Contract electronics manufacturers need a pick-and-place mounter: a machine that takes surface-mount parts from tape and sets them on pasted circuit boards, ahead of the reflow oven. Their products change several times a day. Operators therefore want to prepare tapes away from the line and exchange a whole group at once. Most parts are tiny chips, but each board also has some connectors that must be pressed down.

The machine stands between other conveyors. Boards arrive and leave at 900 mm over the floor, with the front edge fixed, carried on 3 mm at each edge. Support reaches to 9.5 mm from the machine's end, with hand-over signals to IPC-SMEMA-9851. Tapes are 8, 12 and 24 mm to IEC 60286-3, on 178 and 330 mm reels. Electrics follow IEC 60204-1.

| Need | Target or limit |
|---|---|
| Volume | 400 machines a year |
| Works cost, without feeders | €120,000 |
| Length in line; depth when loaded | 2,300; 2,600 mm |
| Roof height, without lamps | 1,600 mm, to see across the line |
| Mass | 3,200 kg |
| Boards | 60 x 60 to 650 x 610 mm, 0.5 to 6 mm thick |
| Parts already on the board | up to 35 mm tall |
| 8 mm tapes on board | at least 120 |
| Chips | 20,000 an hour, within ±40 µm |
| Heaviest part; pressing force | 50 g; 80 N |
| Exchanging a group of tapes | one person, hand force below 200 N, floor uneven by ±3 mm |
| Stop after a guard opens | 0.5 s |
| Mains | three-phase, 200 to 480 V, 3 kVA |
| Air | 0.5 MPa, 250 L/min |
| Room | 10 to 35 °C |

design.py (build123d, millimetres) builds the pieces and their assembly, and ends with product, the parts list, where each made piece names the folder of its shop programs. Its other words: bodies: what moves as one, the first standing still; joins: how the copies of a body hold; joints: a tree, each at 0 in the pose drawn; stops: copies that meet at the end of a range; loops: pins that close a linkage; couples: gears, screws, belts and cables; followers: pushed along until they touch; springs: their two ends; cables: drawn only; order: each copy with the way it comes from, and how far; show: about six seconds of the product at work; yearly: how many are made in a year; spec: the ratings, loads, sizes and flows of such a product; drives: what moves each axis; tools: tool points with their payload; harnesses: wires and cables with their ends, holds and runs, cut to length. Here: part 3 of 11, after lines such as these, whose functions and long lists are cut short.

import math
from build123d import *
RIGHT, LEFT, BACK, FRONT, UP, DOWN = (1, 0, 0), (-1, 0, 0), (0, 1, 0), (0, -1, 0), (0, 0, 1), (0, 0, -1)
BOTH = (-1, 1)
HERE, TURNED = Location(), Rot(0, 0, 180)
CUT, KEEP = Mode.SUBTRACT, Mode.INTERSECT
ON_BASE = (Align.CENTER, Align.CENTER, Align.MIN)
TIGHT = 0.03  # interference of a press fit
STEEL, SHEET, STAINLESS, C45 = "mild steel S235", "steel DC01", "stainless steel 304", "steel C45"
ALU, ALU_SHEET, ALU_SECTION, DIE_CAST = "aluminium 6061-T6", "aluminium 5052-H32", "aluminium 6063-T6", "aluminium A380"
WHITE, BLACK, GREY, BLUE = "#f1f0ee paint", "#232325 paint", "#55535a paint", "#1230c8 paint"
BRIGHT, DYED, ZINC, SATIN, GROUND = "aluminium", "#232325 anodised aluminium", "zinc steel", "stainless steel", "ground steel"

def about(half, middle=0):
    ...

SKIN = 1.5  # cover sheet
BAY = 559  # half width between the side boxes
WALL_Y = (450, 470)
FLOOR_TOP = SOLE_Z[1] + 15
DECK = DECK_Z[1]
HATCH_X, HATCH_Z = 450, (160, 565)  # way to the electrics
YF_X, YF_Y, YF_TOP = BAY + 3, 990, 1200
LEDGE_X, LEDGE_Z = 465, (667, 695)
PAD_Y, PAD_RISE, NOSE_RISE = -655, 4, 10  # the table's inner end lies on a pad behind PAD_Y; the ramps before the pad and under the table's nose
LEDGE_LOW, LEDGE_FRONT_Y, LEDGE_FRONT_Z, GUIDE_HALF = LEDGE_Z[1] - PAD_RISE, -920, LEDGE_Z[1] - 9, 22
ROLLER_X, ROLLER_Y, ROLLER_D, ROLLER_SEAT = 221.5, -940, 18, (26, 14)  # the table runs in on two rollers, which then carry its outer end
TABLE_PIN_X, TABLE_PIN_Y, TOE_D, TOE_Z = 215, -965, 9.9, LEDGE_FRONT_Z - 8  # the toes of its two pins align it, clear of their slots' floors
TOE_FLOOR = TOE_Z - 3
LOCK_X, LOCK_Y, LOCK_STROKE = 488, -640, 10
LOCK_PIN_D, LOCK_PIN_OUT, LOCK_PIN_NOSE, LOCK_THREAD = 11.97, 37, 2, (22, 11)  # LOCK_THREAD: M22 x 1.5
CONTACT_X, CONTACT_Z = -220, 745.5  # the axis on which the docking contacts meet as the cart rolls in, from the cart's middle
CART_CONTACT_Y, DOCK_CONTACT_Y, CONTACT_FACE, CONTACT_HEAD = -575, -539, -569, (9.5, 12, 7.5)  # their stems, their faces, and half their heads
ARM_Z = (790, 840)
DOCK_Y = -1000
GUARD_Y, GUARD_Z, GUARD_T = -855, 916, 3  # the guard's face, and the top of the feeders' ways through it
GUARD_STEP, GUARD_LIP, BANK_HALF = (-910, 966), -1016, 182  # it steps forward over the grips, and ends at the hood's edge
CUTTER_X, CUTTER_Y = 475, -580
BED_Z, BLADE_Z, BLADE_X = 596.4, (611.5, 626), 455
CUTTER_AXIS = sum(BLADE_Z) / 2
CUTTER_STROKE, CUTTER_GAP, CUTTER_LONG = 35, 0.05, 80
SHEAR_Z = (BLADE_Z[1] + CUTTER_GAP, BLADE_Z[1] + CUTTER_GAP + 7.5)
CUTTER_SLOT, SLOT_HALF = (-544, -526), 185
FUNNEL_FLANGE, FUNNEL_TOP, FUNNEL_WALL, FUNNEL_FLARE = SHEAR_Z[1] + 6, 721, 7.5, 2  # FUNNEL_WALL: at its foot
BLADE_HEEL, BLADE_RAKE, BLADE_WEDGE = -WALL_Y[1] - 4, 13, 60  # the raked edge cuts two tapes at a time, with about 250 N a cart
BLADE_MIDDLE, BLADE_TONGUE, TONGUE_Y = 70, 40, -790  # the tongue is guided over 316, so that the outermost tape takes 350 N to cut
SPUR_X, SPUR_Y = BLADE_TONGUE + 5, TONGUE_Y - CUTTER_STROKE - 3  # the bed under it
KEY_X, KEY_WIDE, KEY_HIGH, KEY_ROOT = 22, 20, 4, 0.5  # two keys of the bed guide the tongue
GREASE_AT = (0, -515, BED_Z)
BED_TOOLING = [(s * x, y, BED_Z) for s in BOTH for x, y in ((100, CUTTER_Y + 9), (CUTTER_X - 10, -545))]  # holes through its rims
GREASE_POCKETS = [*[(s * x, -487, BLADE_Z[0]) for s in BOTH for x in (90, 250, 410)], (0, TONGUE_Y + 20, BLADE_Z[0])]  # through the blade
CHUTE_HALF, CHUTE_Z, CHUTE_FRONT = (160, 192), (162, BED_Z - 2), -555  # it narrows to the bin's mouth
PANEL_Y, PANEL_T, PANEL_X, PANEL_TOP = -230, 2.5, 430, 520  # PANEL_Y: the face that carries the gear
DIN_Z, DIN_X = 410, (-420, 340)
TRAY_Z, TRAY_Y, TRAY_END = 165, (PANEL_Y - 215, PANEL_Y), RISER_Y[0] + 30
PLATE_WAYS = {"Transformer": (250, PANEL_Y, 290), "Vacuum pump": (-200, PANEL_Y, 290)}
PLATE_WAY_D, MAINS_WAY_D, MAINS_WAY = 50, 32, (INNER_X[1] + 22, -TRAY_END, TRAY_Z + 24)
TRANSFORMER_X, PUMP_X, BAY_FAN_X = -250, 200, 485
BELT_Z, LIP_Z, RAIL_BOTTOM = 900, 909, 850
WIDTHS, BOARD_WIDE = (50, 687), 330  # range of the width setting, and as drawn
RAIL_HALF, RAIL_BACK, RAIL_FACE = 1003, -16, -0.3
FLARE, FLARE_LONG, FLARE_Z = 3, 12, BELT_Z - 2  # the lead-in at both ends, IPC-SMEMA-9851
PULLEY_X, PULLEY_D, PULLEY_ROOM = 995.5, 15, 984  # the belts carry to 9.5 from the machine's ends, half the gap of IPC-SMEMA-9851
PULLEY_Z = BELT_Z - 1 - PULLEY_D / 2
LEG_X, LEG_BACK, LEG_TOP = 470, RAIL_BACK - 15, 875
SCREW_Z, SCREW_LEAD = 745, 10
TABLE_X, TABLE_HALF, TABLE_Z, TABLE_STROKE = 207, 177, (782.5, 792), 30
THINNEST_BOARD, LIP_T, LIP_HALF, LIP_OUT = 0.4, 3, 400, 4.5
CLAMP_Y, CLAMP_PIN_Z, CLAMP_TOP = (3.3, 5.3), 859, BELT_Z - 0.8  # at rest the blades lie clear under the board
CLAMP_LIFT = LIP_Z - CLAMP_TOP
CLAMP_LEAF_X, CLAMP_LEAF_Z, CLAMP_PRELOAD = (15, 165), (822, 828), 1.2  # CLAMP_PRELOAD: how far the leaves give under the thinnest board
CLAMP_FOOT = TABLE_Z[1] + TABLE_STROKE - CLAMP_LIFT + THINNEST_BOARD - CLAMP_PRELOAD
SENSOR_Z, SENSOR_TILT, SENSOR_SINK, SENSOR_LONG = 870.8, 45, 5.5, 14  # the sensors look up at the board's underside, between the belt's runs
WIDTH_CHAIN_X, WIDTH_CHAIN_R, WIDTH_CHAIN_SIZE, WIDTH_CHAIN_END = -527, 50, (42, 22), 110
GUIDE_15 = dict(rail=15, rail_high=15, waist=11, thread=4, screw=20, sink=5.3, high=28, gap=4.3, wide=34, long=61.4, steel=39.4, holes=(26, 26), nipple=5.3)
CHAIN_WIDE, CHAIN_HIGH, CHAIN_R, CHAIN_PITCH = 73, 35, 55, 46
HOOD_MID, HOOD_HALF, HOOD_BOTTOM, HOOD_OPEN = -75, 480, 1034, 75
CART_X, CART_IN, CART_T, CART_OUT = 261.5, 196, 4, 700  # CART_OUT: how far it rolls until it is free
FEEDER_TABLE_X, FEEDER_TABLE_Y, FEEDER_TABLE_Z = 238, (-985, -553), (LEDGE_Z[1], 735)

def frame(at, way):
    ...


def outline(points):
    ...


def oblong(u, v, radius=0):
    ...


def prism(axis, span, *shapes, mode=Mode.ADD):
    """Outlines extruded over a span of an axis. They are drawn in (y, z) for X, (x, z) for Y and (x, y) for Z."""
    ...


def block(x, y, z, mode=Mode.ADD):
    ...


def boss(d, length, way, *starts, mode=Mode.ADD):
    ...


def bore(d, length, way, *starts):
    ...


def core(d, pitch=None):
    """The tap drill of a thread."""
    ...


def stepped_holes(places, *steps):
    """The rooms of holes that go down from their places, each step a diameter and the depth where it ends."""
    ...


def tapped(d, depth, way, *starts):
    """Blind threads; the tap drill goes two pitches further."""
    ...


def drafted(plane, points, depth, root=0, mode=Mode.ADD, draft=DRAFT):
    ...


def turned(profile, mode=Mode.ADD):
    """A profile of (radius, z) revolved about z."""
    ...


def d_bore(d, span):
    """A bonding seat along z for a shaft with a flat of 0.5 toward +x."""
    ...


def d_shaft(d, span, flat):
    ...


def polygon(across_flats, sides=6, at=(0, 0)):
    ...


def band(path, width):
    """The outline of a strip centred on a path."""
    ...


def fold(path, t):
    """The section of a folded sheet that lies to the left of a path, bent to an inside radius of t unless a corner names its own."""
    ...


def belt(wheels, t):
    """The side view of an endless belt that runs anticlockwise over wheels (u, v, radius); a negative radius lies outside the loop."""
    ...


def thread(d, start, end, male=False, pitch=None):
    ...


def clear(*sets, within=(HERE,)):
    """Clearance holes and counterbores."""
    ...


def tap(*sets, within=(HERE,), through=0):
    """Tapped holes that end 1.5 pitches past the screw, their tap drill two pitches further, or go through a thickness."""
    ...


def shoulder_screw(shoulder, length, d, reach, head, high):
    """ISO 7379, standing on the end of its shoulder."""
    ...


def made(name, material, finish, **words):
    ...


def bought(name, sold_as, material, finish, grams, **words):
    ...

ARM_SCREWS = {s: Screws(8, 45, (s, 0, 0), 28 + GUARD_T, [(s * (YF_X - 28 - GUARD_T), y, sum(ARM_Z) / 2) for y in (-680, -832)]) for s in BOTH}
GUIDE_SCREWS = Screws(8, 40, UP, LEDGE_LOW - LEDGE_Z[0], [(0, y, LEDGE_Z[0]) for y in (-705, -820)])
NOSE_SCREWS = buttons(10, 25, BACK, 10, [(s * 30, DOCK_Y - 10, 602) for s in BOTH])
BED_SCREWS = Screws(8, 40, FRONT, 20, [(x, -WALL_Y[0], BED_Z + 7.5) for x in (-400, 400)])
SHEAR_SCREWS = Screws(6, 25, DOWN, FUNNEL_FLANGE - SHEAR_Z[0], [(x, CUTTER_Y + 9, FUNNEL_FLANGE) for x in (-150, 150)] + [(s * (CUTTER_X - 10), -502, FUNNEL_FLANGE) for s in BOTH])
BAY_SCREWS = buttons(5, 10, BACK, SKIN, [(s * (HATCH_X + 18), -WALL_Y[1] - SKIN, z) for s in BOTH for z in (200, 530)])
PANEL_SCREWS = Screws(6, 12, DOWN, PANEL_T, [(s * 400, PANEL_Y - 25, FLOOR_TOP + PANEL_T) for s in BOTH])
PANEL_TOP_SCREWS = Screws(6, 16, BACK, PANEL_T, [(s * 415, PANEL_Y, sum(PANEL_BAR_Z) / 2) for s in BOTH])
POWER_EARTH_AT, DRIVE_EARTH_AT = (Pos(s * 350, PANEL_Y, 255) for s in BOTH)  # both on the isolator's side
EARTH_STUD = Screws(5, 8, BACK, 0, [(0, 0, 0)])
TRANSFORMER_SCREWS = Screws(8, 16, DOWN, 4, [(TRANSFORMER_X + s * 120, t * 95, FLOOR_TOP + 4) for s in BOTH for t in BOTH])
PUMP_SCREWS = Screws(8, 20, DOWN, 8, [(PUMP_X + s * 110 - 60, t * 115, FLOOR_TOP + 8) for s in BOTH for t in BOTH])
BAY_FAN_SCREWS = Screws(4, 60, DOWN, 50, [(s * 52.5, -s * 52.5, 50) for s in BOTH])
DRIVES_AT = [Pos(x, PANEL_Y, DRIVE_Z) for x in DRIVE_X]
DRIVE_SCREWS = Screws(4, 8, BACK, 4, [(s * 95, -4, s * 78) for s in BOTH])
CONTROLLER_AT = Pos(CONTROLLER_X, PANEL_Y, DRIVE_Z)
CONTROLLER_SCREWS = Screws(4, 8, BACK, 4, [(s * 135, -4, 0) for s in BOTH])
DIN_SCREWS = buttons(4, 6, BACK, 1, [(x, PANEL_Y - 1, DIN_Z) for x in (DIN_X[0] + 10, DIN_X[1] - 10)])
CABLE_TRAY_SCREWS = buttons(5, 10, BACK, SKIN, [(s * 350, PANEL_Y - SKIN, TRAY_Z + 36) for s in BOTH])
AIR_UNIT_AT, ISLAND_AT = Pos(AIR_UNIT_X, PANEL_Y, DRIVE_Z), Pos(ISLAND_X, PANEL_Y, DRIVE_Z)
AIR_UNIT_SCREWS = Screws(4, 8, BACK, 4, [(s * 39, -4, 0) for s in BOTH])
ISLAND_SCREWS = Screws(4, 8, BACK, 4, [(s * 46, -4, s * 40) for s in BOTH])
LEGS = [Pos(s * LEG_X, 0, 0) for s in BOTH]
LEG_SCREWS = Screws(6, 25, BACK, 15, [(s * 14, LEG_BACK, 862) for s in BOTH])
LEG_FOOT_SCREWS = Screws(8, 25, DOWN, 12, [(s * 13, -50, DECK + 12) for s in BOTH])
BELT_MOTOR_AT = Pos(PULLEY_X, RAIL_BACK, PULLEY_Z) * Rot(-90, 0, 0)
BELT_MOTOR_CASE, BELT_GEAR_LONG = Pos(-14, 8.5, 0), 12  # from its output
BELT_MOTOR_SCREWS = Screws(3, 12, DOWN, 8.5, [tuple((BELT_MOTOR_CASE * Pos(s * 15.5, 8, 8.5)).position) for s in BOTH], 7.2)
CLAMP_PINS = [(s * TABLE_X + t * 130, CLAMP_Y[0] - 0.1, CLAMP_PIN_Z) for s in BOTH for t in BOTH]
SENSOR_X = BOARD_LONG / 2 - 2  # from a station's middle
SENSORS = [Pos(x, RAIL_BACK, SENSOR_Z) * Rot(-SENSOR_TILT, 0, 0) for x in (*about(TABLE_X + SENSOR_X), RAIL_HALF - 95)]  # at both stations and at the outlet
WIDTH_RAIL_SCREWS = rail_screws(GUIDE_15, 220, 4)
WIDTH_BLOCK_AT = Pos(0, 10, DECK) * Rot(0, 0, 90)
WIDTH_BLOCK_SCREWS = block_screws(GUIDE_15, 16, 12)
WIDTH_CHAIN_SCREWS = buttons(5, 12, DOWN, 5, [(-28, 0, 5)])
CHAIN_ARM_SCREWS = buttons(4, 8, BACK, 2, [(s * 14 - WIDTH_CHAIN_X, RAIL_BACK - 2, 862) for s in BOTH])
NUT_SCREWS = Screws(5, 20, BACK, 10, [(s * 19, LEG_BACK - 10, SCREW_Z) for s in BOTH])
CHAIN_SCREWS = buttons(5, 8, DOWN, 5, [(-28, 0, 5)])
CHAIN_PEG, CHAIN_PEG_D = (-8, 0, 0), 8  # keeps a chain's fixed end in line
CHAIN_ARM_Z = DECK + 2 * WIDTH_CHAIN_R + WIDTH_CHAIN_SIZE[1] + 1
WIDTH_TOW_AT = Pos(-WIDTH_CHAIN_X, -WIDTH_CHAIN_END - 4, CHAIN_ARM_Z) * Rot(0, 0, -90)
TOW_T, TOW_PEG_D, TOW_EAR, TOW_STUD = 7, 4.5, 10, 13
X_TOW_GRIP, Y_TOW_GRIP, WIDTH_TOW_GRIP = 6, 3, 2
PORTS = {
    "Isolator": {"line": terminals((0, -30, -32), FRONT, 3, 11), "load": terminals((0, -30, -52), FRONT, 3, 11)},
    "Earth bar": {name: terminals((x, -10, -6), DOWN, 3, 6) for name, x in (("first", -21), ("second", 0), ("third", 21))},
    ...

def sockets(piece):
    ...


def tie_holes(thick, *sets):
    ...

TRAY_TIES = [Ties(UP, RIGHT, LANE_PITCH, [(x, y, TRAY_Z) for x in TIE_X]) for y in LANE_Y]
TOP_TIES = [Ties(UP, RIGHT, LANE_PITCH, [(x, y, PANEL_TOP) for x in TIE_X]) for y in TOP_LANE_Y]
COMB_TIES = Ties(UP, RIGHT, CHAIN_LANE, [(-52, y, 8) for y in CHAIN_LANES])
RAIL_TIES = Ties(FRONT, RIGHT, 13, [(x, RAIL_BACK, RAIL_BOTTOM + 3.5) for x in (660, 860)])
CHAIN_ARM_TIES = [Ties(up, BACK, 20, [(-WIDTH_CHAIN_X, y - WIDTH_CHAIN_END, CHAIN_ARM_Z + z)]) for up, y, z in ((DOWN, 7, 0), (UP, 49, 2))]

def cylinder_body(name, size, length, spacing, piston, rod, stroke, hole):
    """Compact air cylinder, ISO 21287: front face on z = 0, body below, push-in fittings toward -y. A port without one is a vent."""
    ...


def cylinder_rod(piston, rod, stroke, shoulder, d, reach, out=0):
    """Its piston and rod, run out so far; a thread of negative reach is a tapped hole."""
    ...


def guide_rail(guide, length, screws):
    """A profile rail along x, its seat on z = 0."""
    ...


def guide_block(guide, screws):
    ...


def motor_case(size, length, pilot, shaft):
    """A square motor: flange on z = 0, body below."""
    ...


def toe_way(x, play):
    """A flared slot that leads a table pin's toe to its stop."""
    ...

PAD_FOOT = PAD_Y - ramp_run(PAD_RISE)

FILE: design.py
PAD_RAMP = [(PAD_Y, LEDGE_Z[1]), (PAD_Y, LEDGE_Z[1] + 20), (PAD_FOOT, LEDGE_Z[1] + 20), (PAD_FOOT, LEDGE_LOW)]  # what lies over the slope
SIDE_LEDGE = [(LEDGE_X, -WALL_Y[1]), (LEDGE_X, -993, 1), (LEDGE_X + 30, -993, 3), (LEDGE_X + 50, -960, 5), (BAY, -960), (BAY, -WALL_Y[1])]
CENTRE_LEDGE = [(-58, -WALL_Y[1]), (-58, -993, 1), (-34, -993, 2), (-34, DOCK_Y), (34, DOCK_Y), (34, -993, 2), (58, -993, 1), (58, -WALL_Y[1])]
SIDE_WAYS = {s: toe_way(s * (CART_X + TABLE_PIN_X), 0.02) for s in BOTH}  # with the lock pin, this close one fixes the table in plan
CENTRE_WAYS = [toe_way(s * (CART_X - TABLE_PIN_X), 0.5) for s in BOTH]
SIDE_ROLLERS = {s: [(s * (CART_X + ROLLER_X), ROLLER_Y, LEDGE_FRONT_Z)] for s in BOTH}
CENTRE_ROLLERS = [(s * (CART_X - ROLLER_X), ROLLER_Y, LEDGE_FRONT_Z) for s in BOTH]


def ledge_plate(plan, rollers, *ways):
    """A cart's table runs in on the rollers. Only its inner end, with two fifths of the weight, slides onto the pad: a push of 130 to 170 N."""
    prism("Z", LEDGE_Z, plan)
    block(about(BAY), (DOCK_Y, PAD_FOOT), (LEDGE_LOW, LEDGE_Z[1]), CUT)
    prism("X", about(BAY), PAD_RAMP, mode=CUT)
    for s in BOTH:
        block((s * GUIDE_HALF, s * BAY), (DOCK_Y, LEDGE_FRONT_Y), (LEDGE_FRONT_Z, LEDGE_Z[1]), CUT)
    prism("Z", (TOE_FLOOR, LEDGE_Z[1]), *ways, mode=CUT)
    bore(ROLLER_SEAT[0] - TIGHT, ROLLER_SEAT[1], DOWN, *rollers)  # P7


def side_ledge(s):
    lock, (nose, long) = (s * LOCK_X, LOCK_Y, LEDGE_Z[0]), LOCK_THREAD
    with BuildPart() as ledge:
        ledge_plate([(s * x, *rest) for x, *rest in SIDE_LEDGE], SIDE_ROLLERS[s], SIDE_WAYS[s])
        bore(12, 30, UP, lock)  # H7
        add(stepped_holes([frame(lock, DOWN)], (nose, long + 2.5), (core(nose, 1.5), long + 5.5)), mode=CUT)
        if s < 0:
            bore(16, 30, UP, (CONTACT_X - CART_X, DOCK_CONTACT_Y, LEDGE_Z[0]))  # M16 x 1
    return ledge.part


@made("Side ledge", STEEL, BLACK)
def make_side_ledge():
    return side_ledge(1)


@made("Left side ledge", STEEL, BLACK)
def make_left_side_ledge():
    return side_ledge(-1)


@made("Centre ledge", STEEL, BLACK)
def make_centre_ledge():
    with BuildPart() as ledge:
        ledge_plate(CENTRE_LEDGE, CENTRE_ROLLERS, *CENTRE_WAYS)
        bore(16, 30, UP, (CART_X + CONTACT_X, DOCK_CONTACT_Y, LEDGE_Z[0]))  # M16 x 1
        clear(GUIDE_SCREWS)
    return ledge.part


@bought("Dock roller", "press-in roller insert 26 x 18, hardened roller 18 x 14 on needles, 2.4 kN", "bearing steel", GROUND, 70)
def make_dock_roller():
    (d, deep), axis = ROLLER_SEAT, LEDGE_Z[1] - LEDGE_FRONT_Z - ROLLER_D / 2
    with BuildPart() as insert:
        turned([(0, -deep), (d / 2 - 1, -deep), (d / 2, 1.5 - deep), (d / 2, 3), (d / 2 - 1, 4), (0, 4)])
        block(about(7.3), about(ROLLER_D / 2 + 0.3), about(ROLLER_D / 2 + 1, axis), CUT)
        boss(ROLLER_D, 14, RIGHT, (-7, 0, axis))
        boss(6, 18, RIGHT, (-9, 0, axis))
    return insert.part


@made("Dock gusset", STEEL, BLACK)
def make_dock_gusset():
    with BuildPart() as gusset:
        prism("X", about(40), [(DOCK_Y, LEDGE_Z[0]), (DOCK_Y, 580), (-930, 510), (-860, 500), (-860, LEDGE_Z[0])])
        tap(NOSE_SCREWS)
    return gusset.part


@made("Dock nose", STAINLESS, SATIN)
def make_dock_nose():
    with BuildPart() as nose:
        prism("Y", (DOCK_Y - 10, DOCK_Y), oblong(about(42), (588, 616), 4))
        clear(NOSE_SCREWS)
    return nose.part


@made("Centre guide", ALU, BLACK)
def make_centre_guide():
    with BuildPart() as guide:
        prism("Z", (LEDGE_LOW, ARM_Z[1] - 10), [(-GUIDE_HALF, -680), (-GUIDE_HALF, -975), (-10, DOCK_Y), (10, DOCK_Y), (GUIDE_HALF, -975), (GUIDE_HALF, -680)])
        prism("X", about(GUIDE_HALF), oblong((-940, -720), (735, ARM_Z[0]), 15), mode=CUT)
        tap(GUIDE_SCREWS)
    return guide.part


def dock_arm(s):
    with BuildPart() as arm:
        plan = [(YF_X, -650), (YF_X, -880), (552, -895, 12), (552, -1062), (478, -1062), (478, -1035), (YF_X - 42, -1020, 10), (YF_X - 42, -890), (YF_X - 28, -876, 12), (YF_X - 28, -650)]
        prism("Z", ARM_Z, [(s * x, *rest) for x, *rest in plan])
        prism("X", (s * 470, s * YF_X), [(-1062, ARM_Z[0]), (-1040, ARM_Z[0]), (-1062, ARM_Z[0] + 16)], mode=CUT)  # lead-in
        clear(ARM_SCREWS[s])
    return arm.part


@made("Dock arm right", ALU, "#3a3a3e paint")
def make_dock_arm_right():
    return dock_arm(1)


@made("Dock arm left", ALU, "#3a3a3e paint")
def make_dock_arm_left():
    return dock_arm(-1)


@made("Feeder guard", STEEL, BLACK)
def make_feeder_guard():
    """A wall across the bay from the feeder tables up to the hood's edge, with a way for each bank of feeders."""
    (step_y, step_z), back, x = GUARD_STEP, GUARD_Y + GUARD_T, YF_X - 28
    top, wide, over_table, tab = HOOD_BOTTOM + GUARD_T, BAY - 2, FEEDER_TABLE_Z[1] + 20, (ARM_Z[0] + 8, ARM_Z[1] - 2)
    half = [(25, ARM_Z[1] - 7), (25, over_table), (CART_X - BANK_HALF, over_table), (CART_X - BANK_HALF, GUARD_Z, 4), (CART_X + BANK_HALF, GUARD_Z, 4), (CART_X + BANK_HALF, over_table),
            (CART_X + FEEDER_TABLE_X + 4, over_table), (CART_X + FEEDER_TABLE_X + 4, DECK), (x - 1, DECK), (x - 1, tab[0] - 5), (x - 10, tab[0] - 5), (x - 10, tab[1] + 5), (wide, tab[1] + 5), (wide, top)]
    with BuildPart() as guard:
        prism("X", about(wide), fold([(back, DECK), (back, step_z + GUARD_T), (step_y + GUARD_T, step_z + GUARD_T), (step_y + GUARD_T, top), (GUARD_LIP, top)], GUARD_T))
        prism("Y", (GUARD_LIP, back), half + [(-u, *rest) for u, *rest in half[::-1]], mode=KEEP)
        for s in BOTH:
            prism("Z", tab, fold([(s * (x - 10), GUARD_Y), (s * x, GUARD_Y), (s * x, -665)][::s], GUARD_T))
        prism("Y", (step_y, step_y + GUARD_T), *[oblong(about(7, 21 * k), about(2, z)) for k in range(-23, 24) for z in (992, 1004)], mode=CUT)
        clear(*ARM_SCREWS.values())
    return guard.part


@made("Bay guard", STEEL, "#3a3a3e paint")
def make_bay_guard():
    with BuildPart() as guard:
        prism("Y", about(2), [(0, 320), (0, 715), (-38, 715, 3), (-38, 365, 3)])
    return guard.part


LOCK = "screw-in locking air cylinder 32 x 10, nose M22 x 1.5, ports and two reed switches on a swivel ring, spring-extended, hardened bolt 12, knob for release by hand"


@bought("Lock cylinder", LOCK, "aluminium", BRIGHT, 230, threads=[thread(LOCK_THREAD[0], (0, 0, 0), (0, 0, LOCK_THREAD[1]), True, 1.5)])
def make_lock_cylinder():
    nose, long = LOCK_THREAD
    with BuildPart() as body:
        turned([(4.05, -54), (23.5, -54), (23.5, 0), (nose / 2, 0), (nose / 2, long), (6.05, long), (6.05, -15), (16, -15), (16, -25 - LOCK_STROKE), (4.05, -25 - LOCK_STROKE)])
        prism("Z", (-54, -44), *[oblong(about(2, s * 22.5), about(15)) for s in BOTH], mode=CUT)  # spanner flats 41
        sockets("Lock cylinder")
        bore(2, 25.5, BACK, PORTS["Lock cylinder"]["rod side"].mouth)
        bore(2, 8, DOWN, (0, -11, -8))
    return body.part


@bought("Lock rod", LOCK, "stainless steel", GROUND, 150)
def make_lock_rod():
    r, top = LOCK_PIN_D / 2, LOCK_PIN_OUT
    with BuildPart() as rod:
        turned([(0, top), (r - 1, top), (r, top - LOCK_PIN_NOSE), (r, -15), (15.95, -15), (15.95, -25), (4, -25), (4, -72), (12, -72, 2), (12, -78, 2), (0, -78)])
    return rod.part


DOCKING = "docking connector with eight spring pins, stroke 2.5, floating by 0.5, angled heads on stems M16 x 1 with lock nuts, 24 V 5 A, 100000 matings"
CART_CONTACT_FOOT = FEEDER_TABLE_Z[1] - 12


def contact_head(y, foot, seat):
    """A head on a stem that is turned into line and locked on its seat."""
    wide, long, high = CONTACT_HEAD
    boss(16, CONTACT_Z - foot, UP, (0, y, foot))
    prism("Z", (seat, seat + 3), polygon(19, at=(0, y)))
    prism("Y", about(long, y), oblong(about(wide), about(high, CONTACT_Z), 2))


@bought("Dock contact", "pin half of a " + DOCKING, "brass", "nickel", 95, threads=[thread(16, (0, DOCK_CONTACT_Y, LEDGE_Z[1]), (0, DOCK_CONTACT_Y, LEDGE_Z[0]), True, 1)])
def make_dock_contact():
    """Its nose enters the other half's cup before the pins, here pressed in, meet their pads."""
    with BuildPart() as half:
        contact_head(DOCK_CONTACT_Y, *LEDGE_Z)
        boss(10, DOCK_CONTACT_Y - CONTACT_FACE - 0.5, FRONT, (0, DOCK_CONTACT_Y, CONTACT_Z))
        chamfer(half.faces().sort_by(Axis.Y)[0].edges(), 1)
        boss(1, 0.5, BACK, *[(x, CONTACT_FACE, z) for x, z in polygon(5.5, 8, (0, CONTACT_Z))])
    return half.part


@bought("Cart contact", "pad half of a " + DOCKING, "brass", "nickel", 48, threads=[thread(16, (0, CART_CONTACT_Y, FEEDER_TABLE_Z[1]), (0, CART_CONTACT_Y, CART_CONTACT_FOOT), True, 1)])
def make_cart_contact():
    with BuildPart() as half:
        contact_head(CART_CONTACT_Y, CART_CONTACT_FOOT, FEEDER_TABLE_Z[1])
        bore(10.4, CONTACT_HEAD[1], BACK, (0, CONTACT_FACE, CONTACT_Z))
    return half.part


def tape_slots(wider=0):
    return [oblong(about(SLOT_HALF, s * CART_X), (CUTTER_SLOT[0] - wider, CUTTER_SLOT[1] + wider), 4.5 + wider) for s in BOTH]


BED_RIM = [(BLADE_MIDDLE + 1, CUTTER_Y), (CUTTER_X, CUTTER_Y), (CUTTER_X, -WALL_Y[1]), (BLADE_X + 1, -WALL_Y[1]), (BLADE_X + 1, CUTTER_Y + 18, 10), (BLADE_MIDDLE + 1, CUTTER_Y + 18, 6)]  # its right half
BED_KEYS, BED_KEY_TOP, BED_SLOT_WIDER = [about(KEY_WIDE / 2 - 0.04, s * KEY_X) for s in BOTH], BLADE_Z[0] + KEY_HIGH - KEY_ROOT, 4


def bed_blank(stock=0):
    """With stock on the edge that is screwed to the cross wall."""
    half = [(SPUR_X, SPUR_Y, 8), (SPUR_X, CUTTER_Y, 10), (CUTTER_X, CUTTER_Y), (CUTTER_X, stock - WALL_Y[1])]
    with BuildPart() as blank:
        prism("Z", (BED_Z, BLADE_Z[0]), half + [(-x, *rest) for x, *rest in half[::-1]])
    return blank.part


@made("Cutter bed", STEEL, "blackened steel")
def make_cutter_bed():
    floor = BLADE_Z[0]
    with BuildPart() as bed:
        add(bed_blank())
        for s, key in zip(BOTH, BED_KEYS):
            prism("Z", (floor, SHEAR_Z[0]), [(s * x, *rest) for x, *rest in BED_RIM])
            block(key, (SPUR_Y, -WALL_Y[1]), (floor, BED_KEY_TOP))
        prism("Z", (BED_Z, floor), *tape_slots(BED_SLOT_WIDER), mode=CUT)
        bore(6, 8, UP, GREASE_AT)  # M6
        bore(core(6), floor - BED_Z, UP, GREASE_AT)
        bore(6.6, SHEAR_Z[0] - BED_Z, UP, *BED_TOOLING)
        tap(BED_SCREWS, SHEAR_SCREWS)
    return bed.part


@bought("Grease nipple", "grease nipple DIN 71412 A, M6", "steel", ZINC, 3, threads=[thread(6, (0, 0, 0), (0, 0, 5.5), True)])
def make_grease_nipple():
    with BuildPart() as nipple:
        turned([(0, -10), (2, -10), (3.25, -7.5), (2.2, -5.5), (2.6, -3), (3, -3), (3, 5.5), (0, 5.5)])
        prism("Z", (-3, 0), polygon(7))
        bore(1.5, 16, UP, (0, 0, -10))
    return nipple.part


BLADE_EDGE = [(BLADE_MIDDLE + 4, CUTTER_SLOT[1] + 1), (BLADE_X, CUTTER_SLOT[1] + 1 + BLADE_RAKE)]  # its right half


def blade_blank():
    half = [(BLADE_TONGUE, TONGUE_Y, 4), (BLADE_TONGUE, BLADE_EDGE[0][1], 20), *BLADE_EDGE, (BLADE_X, BLADE_HEEL, 3)]
    with BuildPart() as blank:
        prism("Z", BLADE_Z, half + [(-x, *rest) for x, *rest in half[::-1]])
        bore(6.6, 15, UP, *GREASE_POCKETS)
    return blank.part


@made("Cutter blade", "tool steel D2", GROUND)
def make_cutter_blade():
    low, top = BLADE_Z
    relief = (top - 0.5 - low) / math.tan(math.radians(BLADE_WEDGE))
    with BuildPart() as blade:
        add(blade_blank())
        for s in BOTH:
            start, end = (Vector(s * x, y) for x, y in BLADE_EDGE)
            across = Plane(start, UP, (end - start) * s)
            extrude(across * outline([(top - 0.5, 0), (low, relief), (low, -relief)]), (end - start).length + 1, dir=(end - start).normalized(), mode=CUT)  # bevel, under a land of 0.5
            with Locations((start.X, start.Y, low)):
                Cone(relief - 0.01, 0, top - 0.52 - low, align=ON_BASE, mode=CUT)  # its run-out
            prism("Y", (TONGUE_Y, BLADE_HEEL), oblong(about(KEY_WIDE / 2, s * KEY_X), about(KEY_HIGH, low), KEY_ROOT), mode=CUT)
        tapped(8, 15, FRONT, (0, BLADE_HEEL, CUTTER_AXIS))
    return blade.part


@made("Shear plate", "tool steel D2", GROUND)
def make_shear_plate():
    with BuildPart() as plate:
        prism("Z", SHEAR_Z, oblong(about(CUTTER_X), (CUTTER_Y, -490), 3))
        prism("Z", SHEAR_Z, *tape_slots(), mode=CUT)
        clear(SHEAR_SCREWS)
    return plate.part


def funnel_casting(stock=0):
    """With stock on the sole."""
    low, (near, far), wall = SHEAR_Z[1] - stock, CUTTER_SLOT, FUNNEL_WALL
    half = [(CUTTER_X - 1, CUTTER_Y, 5), (CUTTER_X - 1, -492, 5), (CART_X + SLOT_HALF - 5, -492, 5), (CART_X + SLOT_HALF - 5, far + wall + 2, 5), (CART_X - SLOT_HALF - wall - 2, far + wall + 2, 12), (CART_X - SLOT_HALF - wall - 2, near - wall, 5)]
    with BuildPart() as casting:
        drafted(Plane.XY.offset(low), half + [(-x, *rest) for x, *rest in half[::-1]], FUNNEL_FLANGE - low)
        flare = (FUNNEL_TOP - SHEAR_Z[1]) * math.tan(math.radians(FUNNEL_FLARE))
        for s in BOTH:
            drafted(Plane.XY.offset(SHEAR_Z[1]), oblong(about(SLOT_HALF + wall, s * CART_X), (near - wall, far + wall), 12), FUNNEL_TOP - SHEAR_Z[1], draft=1)
            drafted(Plane.XY.offset(FUNNEL_TOP), oblong(about(SLOT_HALF + flare - 0.5, s * CART_X), (near - flare + 0.5, far + flare - 0.5), 4.5 + flare), low - FUNNEL_TOP, mode=CUT, draft=FUNNEL_FLARE)
    return casting.part


@made("Tape funnel", "aluminium A356", BRIGHT)
def make_tape_funnel():
    """It leads the spent tapes of both carts into the shear, and keeps fingers 95 from the blade."""
    with BuildPart() as funnel:
        add(funnel_casting())
        clear(SHEAR_SCREWS)
    return funnel.part

@bought("Cutter cylinder", "compact air cylinder 40 x 35 with two reed switches, long rod with outside thread M8", "aluminium", BRIGHT, 391)
def make_cutter_cylinder():
    return cylinder_body("Cutter cylinder", 54.5, CUTTER_LONG, 38, 40, 11.8, CUTTER_STROKE, 5.1)


@bought("Cutter rod", "compact air cylinder 40 x 35 with two reed switches, long rod with outside thread M8", "stainless steel", SATIN, 70, threads=[thread(8, (0, 0, 24), (0, 0, 37), True)])
def make_cutter_rod():
    return cylinder_rod(40, 11.8, CUTTER_STROKE, 24, 8, 13)


@made("Bay cover", SHEET, BLACK)
def make_bay_cover():
    """It is the chutes' back wall; its lip throws the cuttings forward into the bins."""
    with BuildPart() as cover:
        span, low = (-WALL_Y[1] - SKIN, -WALL_Y[1]), HATCH_Z[0] - 3
        prism("X", about(HATCH_X + 30), fold([(span[1] - 9, low - 9), (span[1], low), (span[1], BED_Z - 2)], SKIN))
        prism("Y", span, *[oblong(about(60), about(3, 196 + 12 * k), 2) for k in range(29)], mode=CUT)  # outlets for the cooling air
        prism("Y", span, oblong(about(20), (HATCH_Z[1] - 10, BED_Z + 10), 5), mode=CUT)  # way for the docks' hoses and leads
        clear(BAY_SCREWS)
    return cover.part


@made("Tape chute", SHEET, BLACK)
def make_tape_chute():
    (narrow, wide), (low, top) = CHUTE_HALF, CHUTE_Z
    along_fold = Plane((narrow, 0, low), (top - low, 0, narrow - wide), (wide - narrow, 0, top - low))
    with BuildPart() as chute:
        extrude(along_fold.offset(-30) * outline(fold([(-wide - 10, CHUTE_FRONT), (0, CHUTE_FRONT), (0, -WALL_Y[1] - SKIN)], SKIN)), top - low + 60, dir=along_fold.z_dir)
        block((0, wide), (CHUTE_FRONT, -WALL_Y[1]), CHUTE_Z, KEEP)
        mirror(about=Plane.YZ)
    return chute.part


# ---------------------------------------------------------------- electrics and air

def gear_plate():
    prism("X", about(PANEL_X), fold([(PANEL_Y - 40, FLOOR_TOP), (PANEL_Y + PANEL_T, FLOOR_TOP), (PANEL_Y + PANEL_T, PANEL_TOP - PANEL_T), (PANEL_Y + 75, PANEL_TOP - PANEL_T)], PANEL_T))
    tie_holes(PANEL_T, *TOP_TIES)
    clear(PANEL_SCREWS, PANEL_TOP_SCREWS)
    tap(CABLE_TRAY_SCREWS)


@made("Drive plate", "galvanised steel DX51D", ZINC)
def make_drive_plate():
    with BuildPart() as plate:
        gear_plate()
        tap(DRIVE_SCREWS, within=DRIVES_AT)
        tap(CONTROLLER_SCREWS, within=[CONTROLLER_AT])
        tap(ISLAND_SCREWS, within=[ISLAND_AT])
        tap(EARTH_STUD, within=[DRIVE_EARTH_AT])
    return plate.part


@made("Power plate", "galvanised steel DX51D", ZINC)
def make_power_plate():
    with BuildPart() as plate:
        gear_plate()
        tap(DIN_SCREWS)
        tap(AIR_UNIT_SCREWS, within=[AIR_UNIT_AT])
        tap(EARTH_STUD, within=[POWER_EARTH_AT])
        bore(PLATE_WAY_D, PANEL_T, BACK, *PLATE_WAYS.values())
    return plate.part


@bought("Servo drive", "three-axis gantry servo drive with quick stop, safe torque off and dynamic brake, 200 V, 3 x 5.5 A", "pc-abs v0", "dark grey plastic", 4500)
def make_servo_drive():
    with BuildPart() as unit:
        block(about(105), (-4, 0), about(84))
        block(about(105), (-170, 0), about(72))
        sockets("Servo drive")
        prism("Y", (-170, -169), *[oblong(about(20, x), about(8, 45), 2) for x in (-70, 0, 70)], mode=CUT)  # a display for each axis
        prism("Z", about(72), *[oblong(about(4, x), (-50, -8)) for x in range(-90, 91, 15)], mode=CUT)  # heat sink
        clear(DRIVE_SCREWS)
    return unit.part


@bought("Controller", "box computer with motion bus, network port, two CAN ports and powered ports for four cameras and two screens, 24 V 130 W", "aluminium", BRIGHT, 4200)
def make_controller():
    with BuildPart() as unit:
        block(about(145), (-4, 0), about(80))
        block(about(125), (-110, 0), about(95))
        prism("Z", about(95), *[oblong(about(4, x), (-110, -98)) for x in range(-105, 106, 15)], mode=CUT)
        sockets("Controller")
        clear(CONTROLLER_SCREWS)
    return unit.part


@bought("Transformer", "three-phase transformer 2.5 kVA, 200 to 480 V in, three fused outlets of 200 V, earth terminals on its frame", "electrical steel and copper", "dark grey paint", 36000)
def make_transformer():
    with BuildPart() as unit:
        block(about(150, TRANSFORMER_X), about(110), (FLOOR_TOP, FLOOR_TOP + 4))
        block(about(150, TRANSFORMER_X), about(35), (FLOOR_TOP, FLOOR_TOP + 250))
        prism("Z", (FLOOR_TOP + 55, FLOOR_TOP + 195), *[oblong(about(46, TRANSFORMER_X + x), about(68), 22) for x in (-100, 0, 100)])
        block(about(110, TRANSFORMER_X), about(20), (FLOOR_TOP + 250, FLOOR_TOP + 285))  # terminals
        sockets("Transformer")
        clear(TRANSFORMER_SCREWS)
    return unit.part


@bought("Vacuum pump", "oil-free scroll vacuum pump with round motor, on rubber mounts, 200 L/min, inlet KF25 with hose adapter, 200 V 280 W", "aluminium", "grey paint", 25800)
def make_vacuum_pump():
    with BuildPart() as unit:
        axis = FLOOR_TOP + 135
        block(about(130, PUMP_X - 60), about(132.5), (FLOOR_TOP, FLOOR_TOP + 8))
        boss(40, 20, UP, *[(PUMP_X - 60 + s * 105, t * 70, FLOOR_TOP + 8) for s in BOTH for t in BOTH])  # rubber mounts
        block(about(130, PUMP_X - 60), about(92), (FLOOR_TOP + 28, FLOOR_TOP + 36))
        block(about(100, PUMP_X - 60), about(50), (FLOOR_TOP + 28, axis))
        boss(160, 260, RIGHT, (PUMP_X - 215, 0, axis))  # motor
        boss(240, 140, LEFT, (PUMP_X + 215, 0, axis))  # scroll head
        boss(120, 40, RIGHT, (PUMP_X + 40, 0, axis))
        boss(28, 152, UP, (PUMP_X + 130, 0, axis))
        boss(40, 3, UP, (PUMP_X + 130, 0, axis + 152))  # KF25
        block(about(15, PUMP_X + 130), about(20), (axis + 155, axis + 185))  # hose adapter
        block(about(35, PUMP_X - 60), (60, 105), about(30, axis + 10))  # terminal box
        sockets("Vacuum pump")
        bore(7, 32, FRONT, PORTS["Vacuum pump"]["inlet"].mouth)
        bore(20, 55, DOWN, (PUMP_X + 130, 0, axis + 178))
        clear(PUMP_SCREWS)
    return unit.part


@bought("Bay fan", "axial fan 120 x 120 x 38 on a filter frame with finger guard, 24 V 11 W, 240 m3/h", "pbt, glass-filled", "black plastic", 390)
def make_bay_fan():
    """It blows about 170 m3/h through the electrics, whose 700 W warm that by 12 K."""
    with BuildPart() as fan:
        prism("Z", (0, 50), oblong(about(60), about(60), 5))
        bore(114, 47, UP, (0, 0, 3))
        prism("Z", (0, 3), *[oblong(about(math.sqrt(55 ** 2 - (abs(y) + 3) ** 2)), about(3, y)) for y in range(-48, 49, 8)], mode=CUT)  # guard
        boss(50, 47, UP, (0, 0, 0))
        with Locations(*[Rot(0, 0, 72 * k) * Pos(38, 0, 31) * Rot(40, 0, 0) for k in range(5)]):
            Box(32, 30, 1.5)
        sockets("Bay fan")
        clear(BAY_FAN_SCREWS)
    return fan.part


@bought("DIN rail", "top-hat rail 35 x 7.5, EN 60715, 760 long", "steel", ZINC, 250)
def make_din_rail():
    with BuildPart() as rail:
        half = [(0, 13.5), (-6.5, 13.5), (-6.5, 17.5), (-7.5, 17.5), (-7.5, 12.5), (-1, 12.5)]
        prism("X", DIN_X, [(PANEL_Y + y, DIN_Z + z) for y, z in half + [(y, -z) for y, z in half[::-1]]])
        clear(DIN_SCREWS)
    return rail.part


def din_device(name, wide, high, deep, nose, shoulder):
    """A device that clips on the top-hat rail, whose face is y = 0."""
    with BuildPart() as device:
        block(about(wide / 2), (-shoulder, 5.5), about(high / 2))
        block(about(wide / 2), (-deep, 0), about(nose / 2))
        prism("X", about(wide / 2), [(0, -17.5), (1.05, -17.5), (1.05, -17), (5.5, -18), (5.5, 18), (1.05, 17), (1.05, 17.5), (0, 17.5)], mode=CUT)
        sockets(name)
    return device.part


@bought("Breaker", "circuit breaker 3-pole C16 480 V", "pa6", "light grey plastic", 204)
def make_breaker():
    return din_device("Breaker", 53.4, 85, 68, 45, 44)


@bought("Contactor", "snap-on safety contactor with mirror contacts, 3-pole 400 V 25 A, 24 V DC coil", "pa6", "grey plastic", 254)
def make_contactor():
    return din_device("Contactor", 45, 85, 97, 51, 68)


@bought("Safety relay", "snap-on safety relay with eight two-channel inputs, monitored reset, contactor feedback, instant and delayed outputs, 24 V 3 W", "pa6", "yellow plastic", 250)
def make_safety_relay():
    return din_device("Safety relay", 29, 100, 115, 80, 95)


@bought("Supply 24 V", "snap-on power supply in a metal case, 200 V in, 24 V 20 A out, 480 W", "aluminium", BRIGHT, 1039)
def make_supply_24_v():
    return din_device("Supply 24 V", 85, 125, 128, 110, 115)


@bought("Supply 48 V", "snap-on power supply in a metal case, 200 V in, 48 V 10 A out, 480 W", "aluminium", BRIGHT, 1039)
def make_supply_48_v():
    return din_device("Supply 48 V", 85, 125, 128, 110, 115)


@bought("IO module", "bus input and output module, 32 in, 32 out, four fused CAN ports for feeders with a supply of their own and through terminals for two safety loops, 140 wide, 24 V", "pc-abs v0", "dark grey plastic", 560)
def make_io_module():
    return din_device("IO module", 140, 100, 70, 60, 55)


@bought("Stepper driver", "three-axis stepper driver for a rail, 48 V 3 A", "pc-abs v0", "black plastic", 380)
def make_stepper_driver():
    return din_device("Stepper driver", 60, 110, 95, 70, 80)


@bought("Terminal row", "two-tier terminal block for a rail, 14-way, with bridges and a fuse in each outgoing way, 4 mm2, 500 V 32 A", "pa6", "grey plastic", 190)
def make_terminal_row():
    return din_device("Terminal row", 90, 56, 42, 24, 30)


@bought("Earth bar", "protective earth bar with nine spring clamps for 4 mm2, on a stud M5 with a toothed seat", "brass", "nickel", 70, threads=[thread(EARTH_STUD.d, (0, 0, 0), (0, EARTH_STUD.length, 0), True)])
def make_earth_bar():
    with BuildPart() as bar:
        block(about(32), (-16, -3), about(6))
        boss(12, 3, FRONT, (0, 0, 0))
        boss(EARTH_STUD.d, EARTH_STUD.length, BACK, (0, 0, 0))
        sockets("Earth bar")
    return bar.part


@made("Cable tray", "galvanised steel DX51D", ZINC)
def make_cable_tray():
    with BuildPart() as tray:
        (lip, back), low = TRAY_Y, TRAY_Z - SKIN
        prism("X", about(PANEL_X), fold([(lip - 4, TRAY_Z + 20), (lip - 4, low), (back, low), (back, TRAY_Z + 48)], SKIN))
        tie_holes(SKIN, *TRAY_TIES)
        clear(CABLE_TRAY_SCREWS)
    return tray.part


def grommet(hole, sheet):
    with BuildPart() as rubber:
        r = hole / 2
        turned([(r - 4, -2.5, 1), (r + 3, -2.5, 1), (r + 3, 0), (r, 0), (r, sheet), (r + 1.5, sheet), (r - 1, sheet + 3), (r - 4, sheet + 3, 1)])
    return rubber.part


@bought("Plate grommet", "cable grommet for a 50 hole in 2.5 sheet, bore 42", "rubber NR", "black rubber", 8)
def make_plate_grommet():
    return grommet(PLATE_WAY_D, PANEL_T)


@bought("Tray grommet", "cable grommet for a 32 hole in 1.5 sheet, bore 24", "rubber NR", "black rubber", 4)
def make_tray_grommet():
    return grommet(MAINS_WAY_D, SKIN)


@bought("Air unit", "service unit with filter-regulator G1/4, gauge, precision regulator 5 to 200 kPa in the blow-off outlet, vacuum filter and push-in fittings, 800 L/min, 10 bar", "aluminium", "grey paint", 900)
def make_air_unit():
    """Air passes on its left, vacuum on its right."""
    with BuildPart() as unit:
        block(about(44), (-4, 0), about(20))
        block(about(34), (-112, 0), about(20))
        boss(32, 146, UP, (-17, -30, -88))  # regulator and bowl
        boss(32, 88, UP, (17, -30, -88))
        boss(20, 28, UP, (-20, -72, 20))  # regulator for the chip head's blow-off
        boss(36, 16, FRONT, (-14, -112, 0))  # gauge
        sockets("Air unit")
        prism("Z", about(6), oblong((-28, 4), (-104, -64), 4), oblong((12, 28), (-104, -64), 4), mode=CUT)
        for port in PORTS["Air unit"].values():
            bore(min(port.size - 8, 7), 30, tuple(-Vector(port.out)), port.mouth)
        clear(AIR_UNIT_SCREWS)
    return unit.part


@bought("Valve island", "valve island with IO-Link, 20 switch inputs and two multi-tube couplings, ten 5/2 solenoid valves 24 V 0.4 W with exhaust throttles, six of them behind a monitored two-channel safety exhaust valve", "aluminium", "light grey plastic", 1100)
def make_valve_island():
    with BuildPart() as unit:
        block(about(52), (-4, 0), about(50))
        block(about(40), (-42, 0), about(64))
        prism("X", about(36), *[oblong((-72, -42), about(5, z)) for z in range(-54, 55, 12)])
        sockets("Valve island")
        clear(ISLAND_SCREWS)
    return unit.part


# ---------------------------------------------------------------- conveyor

RAIL_SECTION = [(RAIL_BACK, RAIL_BOTTOM, 1), (CLAMP_Y[0] - 0.1, RAIL_BOTTOM, 0.5), (CLAMP_Y[0] - 0.1, 868, 0.5), (RAIL_FACE, 868, 0.5), (RAIL_FACE, BELT_Z - 7, 0.5), (3, BELT_Z - 7, 0.5),
                (3, BELT_Z - 1, 0.4), (RAIL_FACE, BELT_Z - 1, 0.3), (RAIL_FACE, LIP_Z, 0.3), (LIP_OUT, LIP_Z, 0.4), (LIP_OUT, LIP_Z + LIP_T, 1), (RAIL_BACK, LIP_Z + LIP_T, 1)]
RAIL_FLARES = [[(s * (RAIL_HALF + x * FLARE_LONG), RAIL_FACE + y * FLARE, radius) for x, y, radius in ((-2, 1, 5), (1, -2, 5), (1, 5, 5), (-2, 5, 5))] for s in BOTH]


@made("Conveyor rail", ALU_SECTION, BRIGHT)
def make_conveyor_rail():
    """The lip over both stations, which sets the board's height, is part of the section."""
    with BuildPart() as rail:
        prism("X", about(RAIL_HALF), RAIL_SECTION)
        for s in BOTH:
            block((s * PULLEY_ROOM, s * RAIL_HALF), (RAIL_FACE, LIP_OUT), (RAIL_BOTTOM, LIP_Z), CUT)
            block((s * LIP_HALF, s * RAIL_HALF), (RAIL_BACK, LIP_OUT), (LIP_Z - 0.5, LIP_Z + LIP_T), CUT)
        prism("Z", (FLARE_Z, LIP_Z), *RAIL_FLARES, mode=CUT)
        bore(10.1, 2.5, BACK, (PULLEY_X, RAIL_BACK, PULLEY_Z))
        bore(7, 16, BACK, (PULLEY_X, RAIL_BACK, PULLEY_Z))
        bore(5, 16, BACK, (-PULLEY_X, RAIL_BACK, PULLEY_Z))  # M5
        add(stepped_holes([at * Rot(180, 0, 0) * Pos(0, 0, SENSOR_SINK) for at in SENSORS], (11, 2 * SENSOR_SINK), (4, SENSOR_SINK + 25)), mode=CUT)  # M4, spot-faced
        tapped(4, 10, FRONT, *CLAMP_PINS)
        clear(BELT_MOTOR_SCREWS, within=[BELT_MOTOR_AT])
        tie_holes(20, RAIL_TIES)
        tap(CHAIN_ARM_SCREWS)
        tap(LEG_SCREWS, within=[*LEGS, HERE])
    return rail.part


@made("Clamp blade", "stainless spring steel 301", SATIN)
def make_clamp_blade():
    """It stands on the tips of two leaves, 12 N/mm together. The table always rises to the end of its stroke, and each blade presses its own edge of the board
    under the lip: with 15 N if that is 0.4 thick, 30 N at 1.6 and 110 N at 8."""
    (root, tip), (low, high), bar = CLAMP_LEAF_X, CLAMP_LEAF_Z, CLAMP_LEAF_Z[1] + 12
    half = [(TABLE_HALF, CLAMP_TOP, 2), (TABLE_HALF, bar, 2), (root, bar, 5), (root, high, 5), (tip + 5, high, 3), (tip + 5, CLAMP_FOOT, 4), (tip - 5, CLAMP_FOOT, 4), (tip - 5, low, 3)]
    with BuildPart() as blade:
        prism("Y", CLAMP_Y, half + [(-x, *rest) for x, *rest in half[::-1]])
        prism("Y", CLAMP_Y, *[oblong(about(2.6, s * 130), (CLAMP_PIN_Z - CLAMP_LIFT - 3.5, CLAMP_PIN_Z + 2.5), 2.5) for s in BOTH], mode=CUT)
        prism("Y", CLAMP_Y, *[oblong(about(4, s * SENSOR_X), (CLAMP_TOP - 23, CLAMP_TOP - 3), 2) for s in BOTH], mode=CUT)  # a sensor looks through
    return blade.part


@bought("Blade screw", "shoulder screw 5 x 2.3, M4, low head", "stainless steel", SATIN, 2, threads=[thread(4, (0, 0, 0), (0, 0, -8), True)])
def make_blade_screw():
    return shoulder_screw(5, 2.3, 4, 8, 9, 2.5)


@bought("Conveyor belt", "endless semi-elastic antistatic flat belt 3 x 1 with a fabric underside, 12 N at 1% stretch, 3990 long", "rubber PU", "dark green rubber", 15)
def make_conveyor_belt():
    with BuildPart() as loop:
        prism("Y", (0, 3), belt([(s * PULLEY_X, PULLEY_Z, PULLEY_D / 2) for s in BOTH], 1))
    return loop.part


def belt_pulley(hole):
    r = PULLEY_D / 2
    turned([(hole / 2, -0.1), (r, -0.1), (r, 3.2), (r + 0.8, 3.2), (r + 0.8, 4.2), (6, 4.2), (6, 9.5), (hole / 2, 9.5)])


@made("Drive pulley", ALU, BRIGHT)
def make_drive_pulley():
    with BuildPart() as pulley:
        belt_pulley(0)
        d_bore(5, (-1, 10))
    return pulley.part


@made("Idler pulley", "acetal (POM)", "white plastic")
def make_idler_pulley():
    with BuildPart() as pulley:
        belt_pulley(6.1)
    return pulley.part


BELT_STEPPER = "stepper motor NEMA 17 with an offset spur stage 1:1, D shaft 5, for drivers to 48 V, 1.5 A, 0.38 N m"


@bought("Belt motor", BELT_STEPPER, "laminated steel", "#9a9c9e paint", 340, threads=BELT_MOTOR_SCREWS.threads())
def make_belt_motor():
    with BuildPart() as motor:
        add(BELT_MOTOR_CASE * Pos(0, 0, -BELT_GEAR_LONG) * motor_case(42.3, 40, 22, 5))
        boss(6, 40, DOWN, (BELT_MOTOR_CASE * Pos(0, 0, 1 - BELT_GEAR_LONG)).position)  # rotor
        prism("Z", (-BELT_GEAR_LONG, 0), BELT_MOTOR_CASE * outline(oblong(about(21.15), about(21.15), 3)))
        boss(10, 1.5, UP, (0, 0, 0))
        bore(5.06, BELT_GEAR_LONG, DOWN, (0, 0, 1.5))
        sockets("Belt motor")
        tap(BELT_MOTOR_SCREWS)
    return motor.part


@bought("Belt motor shaft", BELT_STEPPER, "stainless steel", GROUND, 5)
def make_belt_motor_shaft():
    with BuildPart() as shaft:
        d_shaft(5, (1.6 - BELT_GEAR_LONG, 24), 15)
    return shaft.part


@bought("Board sensor", "diffuse optical sensor head M4 with background suppression, range 35, PNP 24 V", "stainless steel", SATIN, 5, threads=[thread(4, (0, 0, 0), (0, 0, SENSOR_LONG), True)])
def make_board_sensor():
    """Its beam meets the underside of every board 13 from the edge."""
    with BuildPart() as sensor:
        boss(4, SENSOR_LONG, UP, (0, 0, 0))
        prism("Z", (-8, 0), polygon(7))
    return sensor.part


@made("Fixed leg", ALU, BRIGHT)
def make_fixed_leg():
    with BuildPart() as leg:
        prism("X", about(25), [(RAIL_BACK, DECK), (RAIL_BACK, LEG_TOP), (LEG_BACK, LEG_TOP), (LEG_BACK, DECK + 12, 8), (-66, DECK + 12), (-66, DECK)])
        clear(LEG_SCREWS, LEG_FOOT_SCREWS)
    return leg.part


@made("Sliding leg", ALU, BRIGHT)
def make_sliding_leg():
    with BuildPart() as leg:
        seat = DECK + GUIDE_15["high"]
        prism("X", about(25), [(LEG_BACK, seat), (32, seat), (32, seat + 12), (RAIL_BACK, seat + 12, 8), (RAIL_BACK, LEG_TOP), (LEG_BACK, LEG_TOP)])
        clear(LEG_SCREWS)
        clear(WIDTH_BLOCK_SCREWS, within=[WIDTH_BLOCK_AT])
    return leg.part


@made("Nut leg", ALU, BRIGHT)
def make_nut_leg():
    with BuildPart() as leg:
        block(about(25), (LEG_BACK, RAIL_BACK), (SCREW_Z - 22, LEG_TOP))
        bore(28.1, 15, BACK, (0, LEG_BACK, SCREW_Z))
        block(about(9), (LEG_BACK, RAIL_BACK), (SCREW_Z - 22, SCREW_Z), CUT)  # it drops over the screw
        clear(LEG_SCREWS)
        tap(NUT_SCREWS, through=15)
    return leg.part


def drag_chain(radius, travel, moved, size=(CHAIN_WIDE, CHAIN_HIGH), screws=CHAIN_SCREWS):
    """Its fixed end lies at the origin, at mid-travel; the loop points to +x, and the upper end has moved so far."""
    wide, high = size
    bend, middle = chain_bend(travel, moved), radius + high / 2
    path = [(-40, middle - radius), (bend + radius, middle - radius, radius), (bend + radius, middle + radius, radius), (moved + 12, middle + radius)]
    inside, links = about(wide / 2 - 8), int(math.pi * radius / CHAIN_PITCH)
    with BuildPart() as chain:
        prism("Y", about(wide / 2), band(path, high))
        prism("Y", inside, band(path, high - 10), mode=CUT)
        windows = [oblong(about(12, start + CHAIN_PITCH * (k + 0.5)), about(high / 2, z)) for start, z in ((0, middle - radius), (moved, middle + radius)) for k in range(int((bend - start) / CHAIN_PITCH))]
        prism("Y", inside, oblong((-40, 0), (5, high)), *windows, mode=CUT)
        with Locations(*[Pos(bend, 0, middle) * Rot(0, 180 * (k + 0.5) / links - 90, 0) * Pos(radius, 0, 0) for k in range(links)]):
            Box(1.5 * high, wide - 16, 20, mode=CUT)
        block((moved, bend + 2 * radius), inside, (2 * radius + 5, 2 * middle), CUT)  # the snap-on bars over the upper run are left off
        prism("Y", about(wide / 2), [(-64, 3), (-40, 3), (-40, 0), (-36, 0), (-36, 8), (-64, 8)])  # strain relief
        tie_holes(5, COMB_TIES)
        clear(screws)
        boss(CHAIN_PEG_D - 0.3, 2.5, DOWN, CHAIN_PEG)
    return chain.part


def tow_ears(wide):
    """Where a chain's moving end has its stud, and its peg."""
    return [(0, s * (TOW_EAR - wide) / 2, 0) for s in BOTH]


def tow_thread(wide=CHAIN_WIDE):
    (x, y, z), _ = tow_ears(wide)
    return [thread(5, (x, y, z + 1), (x, y, TOW_STUD), True)]


def chain_end(size=(CHAIN_WIDE, CHAIN_HIGH)):
    """The stirrup that tows a chain: it hangs under its carrier on a stud and a peg, with its cheeks hinged in the last link. The links' pivots are left out"""
    wide, high = size
    stud, peg = tow_ears(wide)
    with BuildPart() as end:
        prism("Y", about(wide / 2 - 8.1), [(-6, 0), (6, 0), (6, -3), (high, -3, 6), (high, 5 - high, 6), (-6, 5 - high, 3)])
        block(about(6), about(wide / 2), (-TOW_T, 0))
        prism("Y", about(wide / 2 - TOW_EAR), [(-6, 0), (high, 0), (high, -high), (6, -high), (6, 9 - high), (-6, 9 - high)], mode=CUT)
        boss(TOW_PEG_D - 0.2, 2, UP, peg)
        boss(5, TOW_STUD, UP, stud)
    return end.part


def make_chain_nut():
    with BuildPart() as nut:
        prism("Z", (0, 4.7), polygon(8))
        boss(7.5, 1.5, UP, (0, 0, 4.7))
        bore(5, 6.2, UP, (0, 0, 0))
    return nut.part


def tow_holes(place, grip, wide=CHAIN_WIDE):
    for d, ear in zip((5.5, TOW_PEG_D), tow_ears(wide)):
        bore(d, grip, UP, (place * Pos(*ear)).position)


def tow(bench, chain, place, grip, wide=CHAIN_WIDE):
    bench.put(f"{chain} chain end", DOWN, at=place)
    bench.put("Chain nut", UP, 20, place * Pos(*tow_ears(wide)[0][:2], grip))


def peg_hole(place, depth):
    bore(CHAIN_PEG_D + 0.1, depth, DOWN, (place * Pos(*CHAIN_PEG)).position)


def chain_bend(travel, moved):
    """From a chain's fixed end to the middle of its bend."""
    return (travel / 2 + 6 + moved) / 2


WIDTH_RUN = (WIDTHS[1] - WIDTHS[0], BOARD_WIDE - sum(WIDTHS) / 2)
WIDTH_CHAIN = "drag chain 12 x 26 inside, R 50, travel 637, with end brackets"


@bought("Width chain", WIDTH_CHAIN, "pa6 glass filled", "black plastic", 165)
def make_width_chain():
    return drag_chain(WIDTH_CHAIN_R, *WIDTH_RUN, WIDTH_CHAIN_SIZE, WIDTH_CHAIN_SCREWS)


@bought("Width chain end", WIDTH_CHAIN, "pa6 glass filled", "black plastic", 5, threads=tow_thread(WIDTH_CHAIN_SIZE[0]))
def make_width_chain_end():
    return chain_end(WIDTH_CHAIN_SIZE)


@made("Chain arm", ALU_SHEET, BRIGHT)
def make_chain_arm():
    """It takes the width chain along with the moving rail; the cable comes up through its window."""
    with BuildPart() as arm:
        x = -WIDTH_CHAIN_X
        prism("X", about(23, x), fold([(-WIDTH_CHAIN_END - 12, CHAIN_ARM_Z), (RAIL_BACK, CHAIN_ARM_Z), (RAIL_BACK, 870)], 2))
        prism("Z", (CHAIN_ARM_Z, CHAIN_ARM_Z + 2), oblong(about(5, x), about(18, 28 - WIDTH_CHAIN_END), 2), mode=CUT)
        tie_holes(2, *CHAIN_ARM_TIES)
        tow_holes(WIDTH_TOW_AT, WIDTH_TOW_GRIP, WIDTH_CHAIN_SIZE[0])
        clear(CHAIN_ARM_SCREWS)
    return arm.part


@bought("Width rail", "profile rail and carriage 15, standard, 720 long, 11.4 kN", "bearing steel", GROUND, 1040)
def make_width_rail():
    return guide_rail(GUIDE_15, 720, WIDTH_RAIL_SCREWS)


@bought("Width block", "profile rail and carriage 15, standard, 720 long, 11.4 kN", "bearing steel", GROUND, 180, threads=WIDTH_BLOCK_SCREWS.threads())
def make_width_block():
    return guide_block(GUIDE_15, WIDTH_BLOCK_SCREWS)
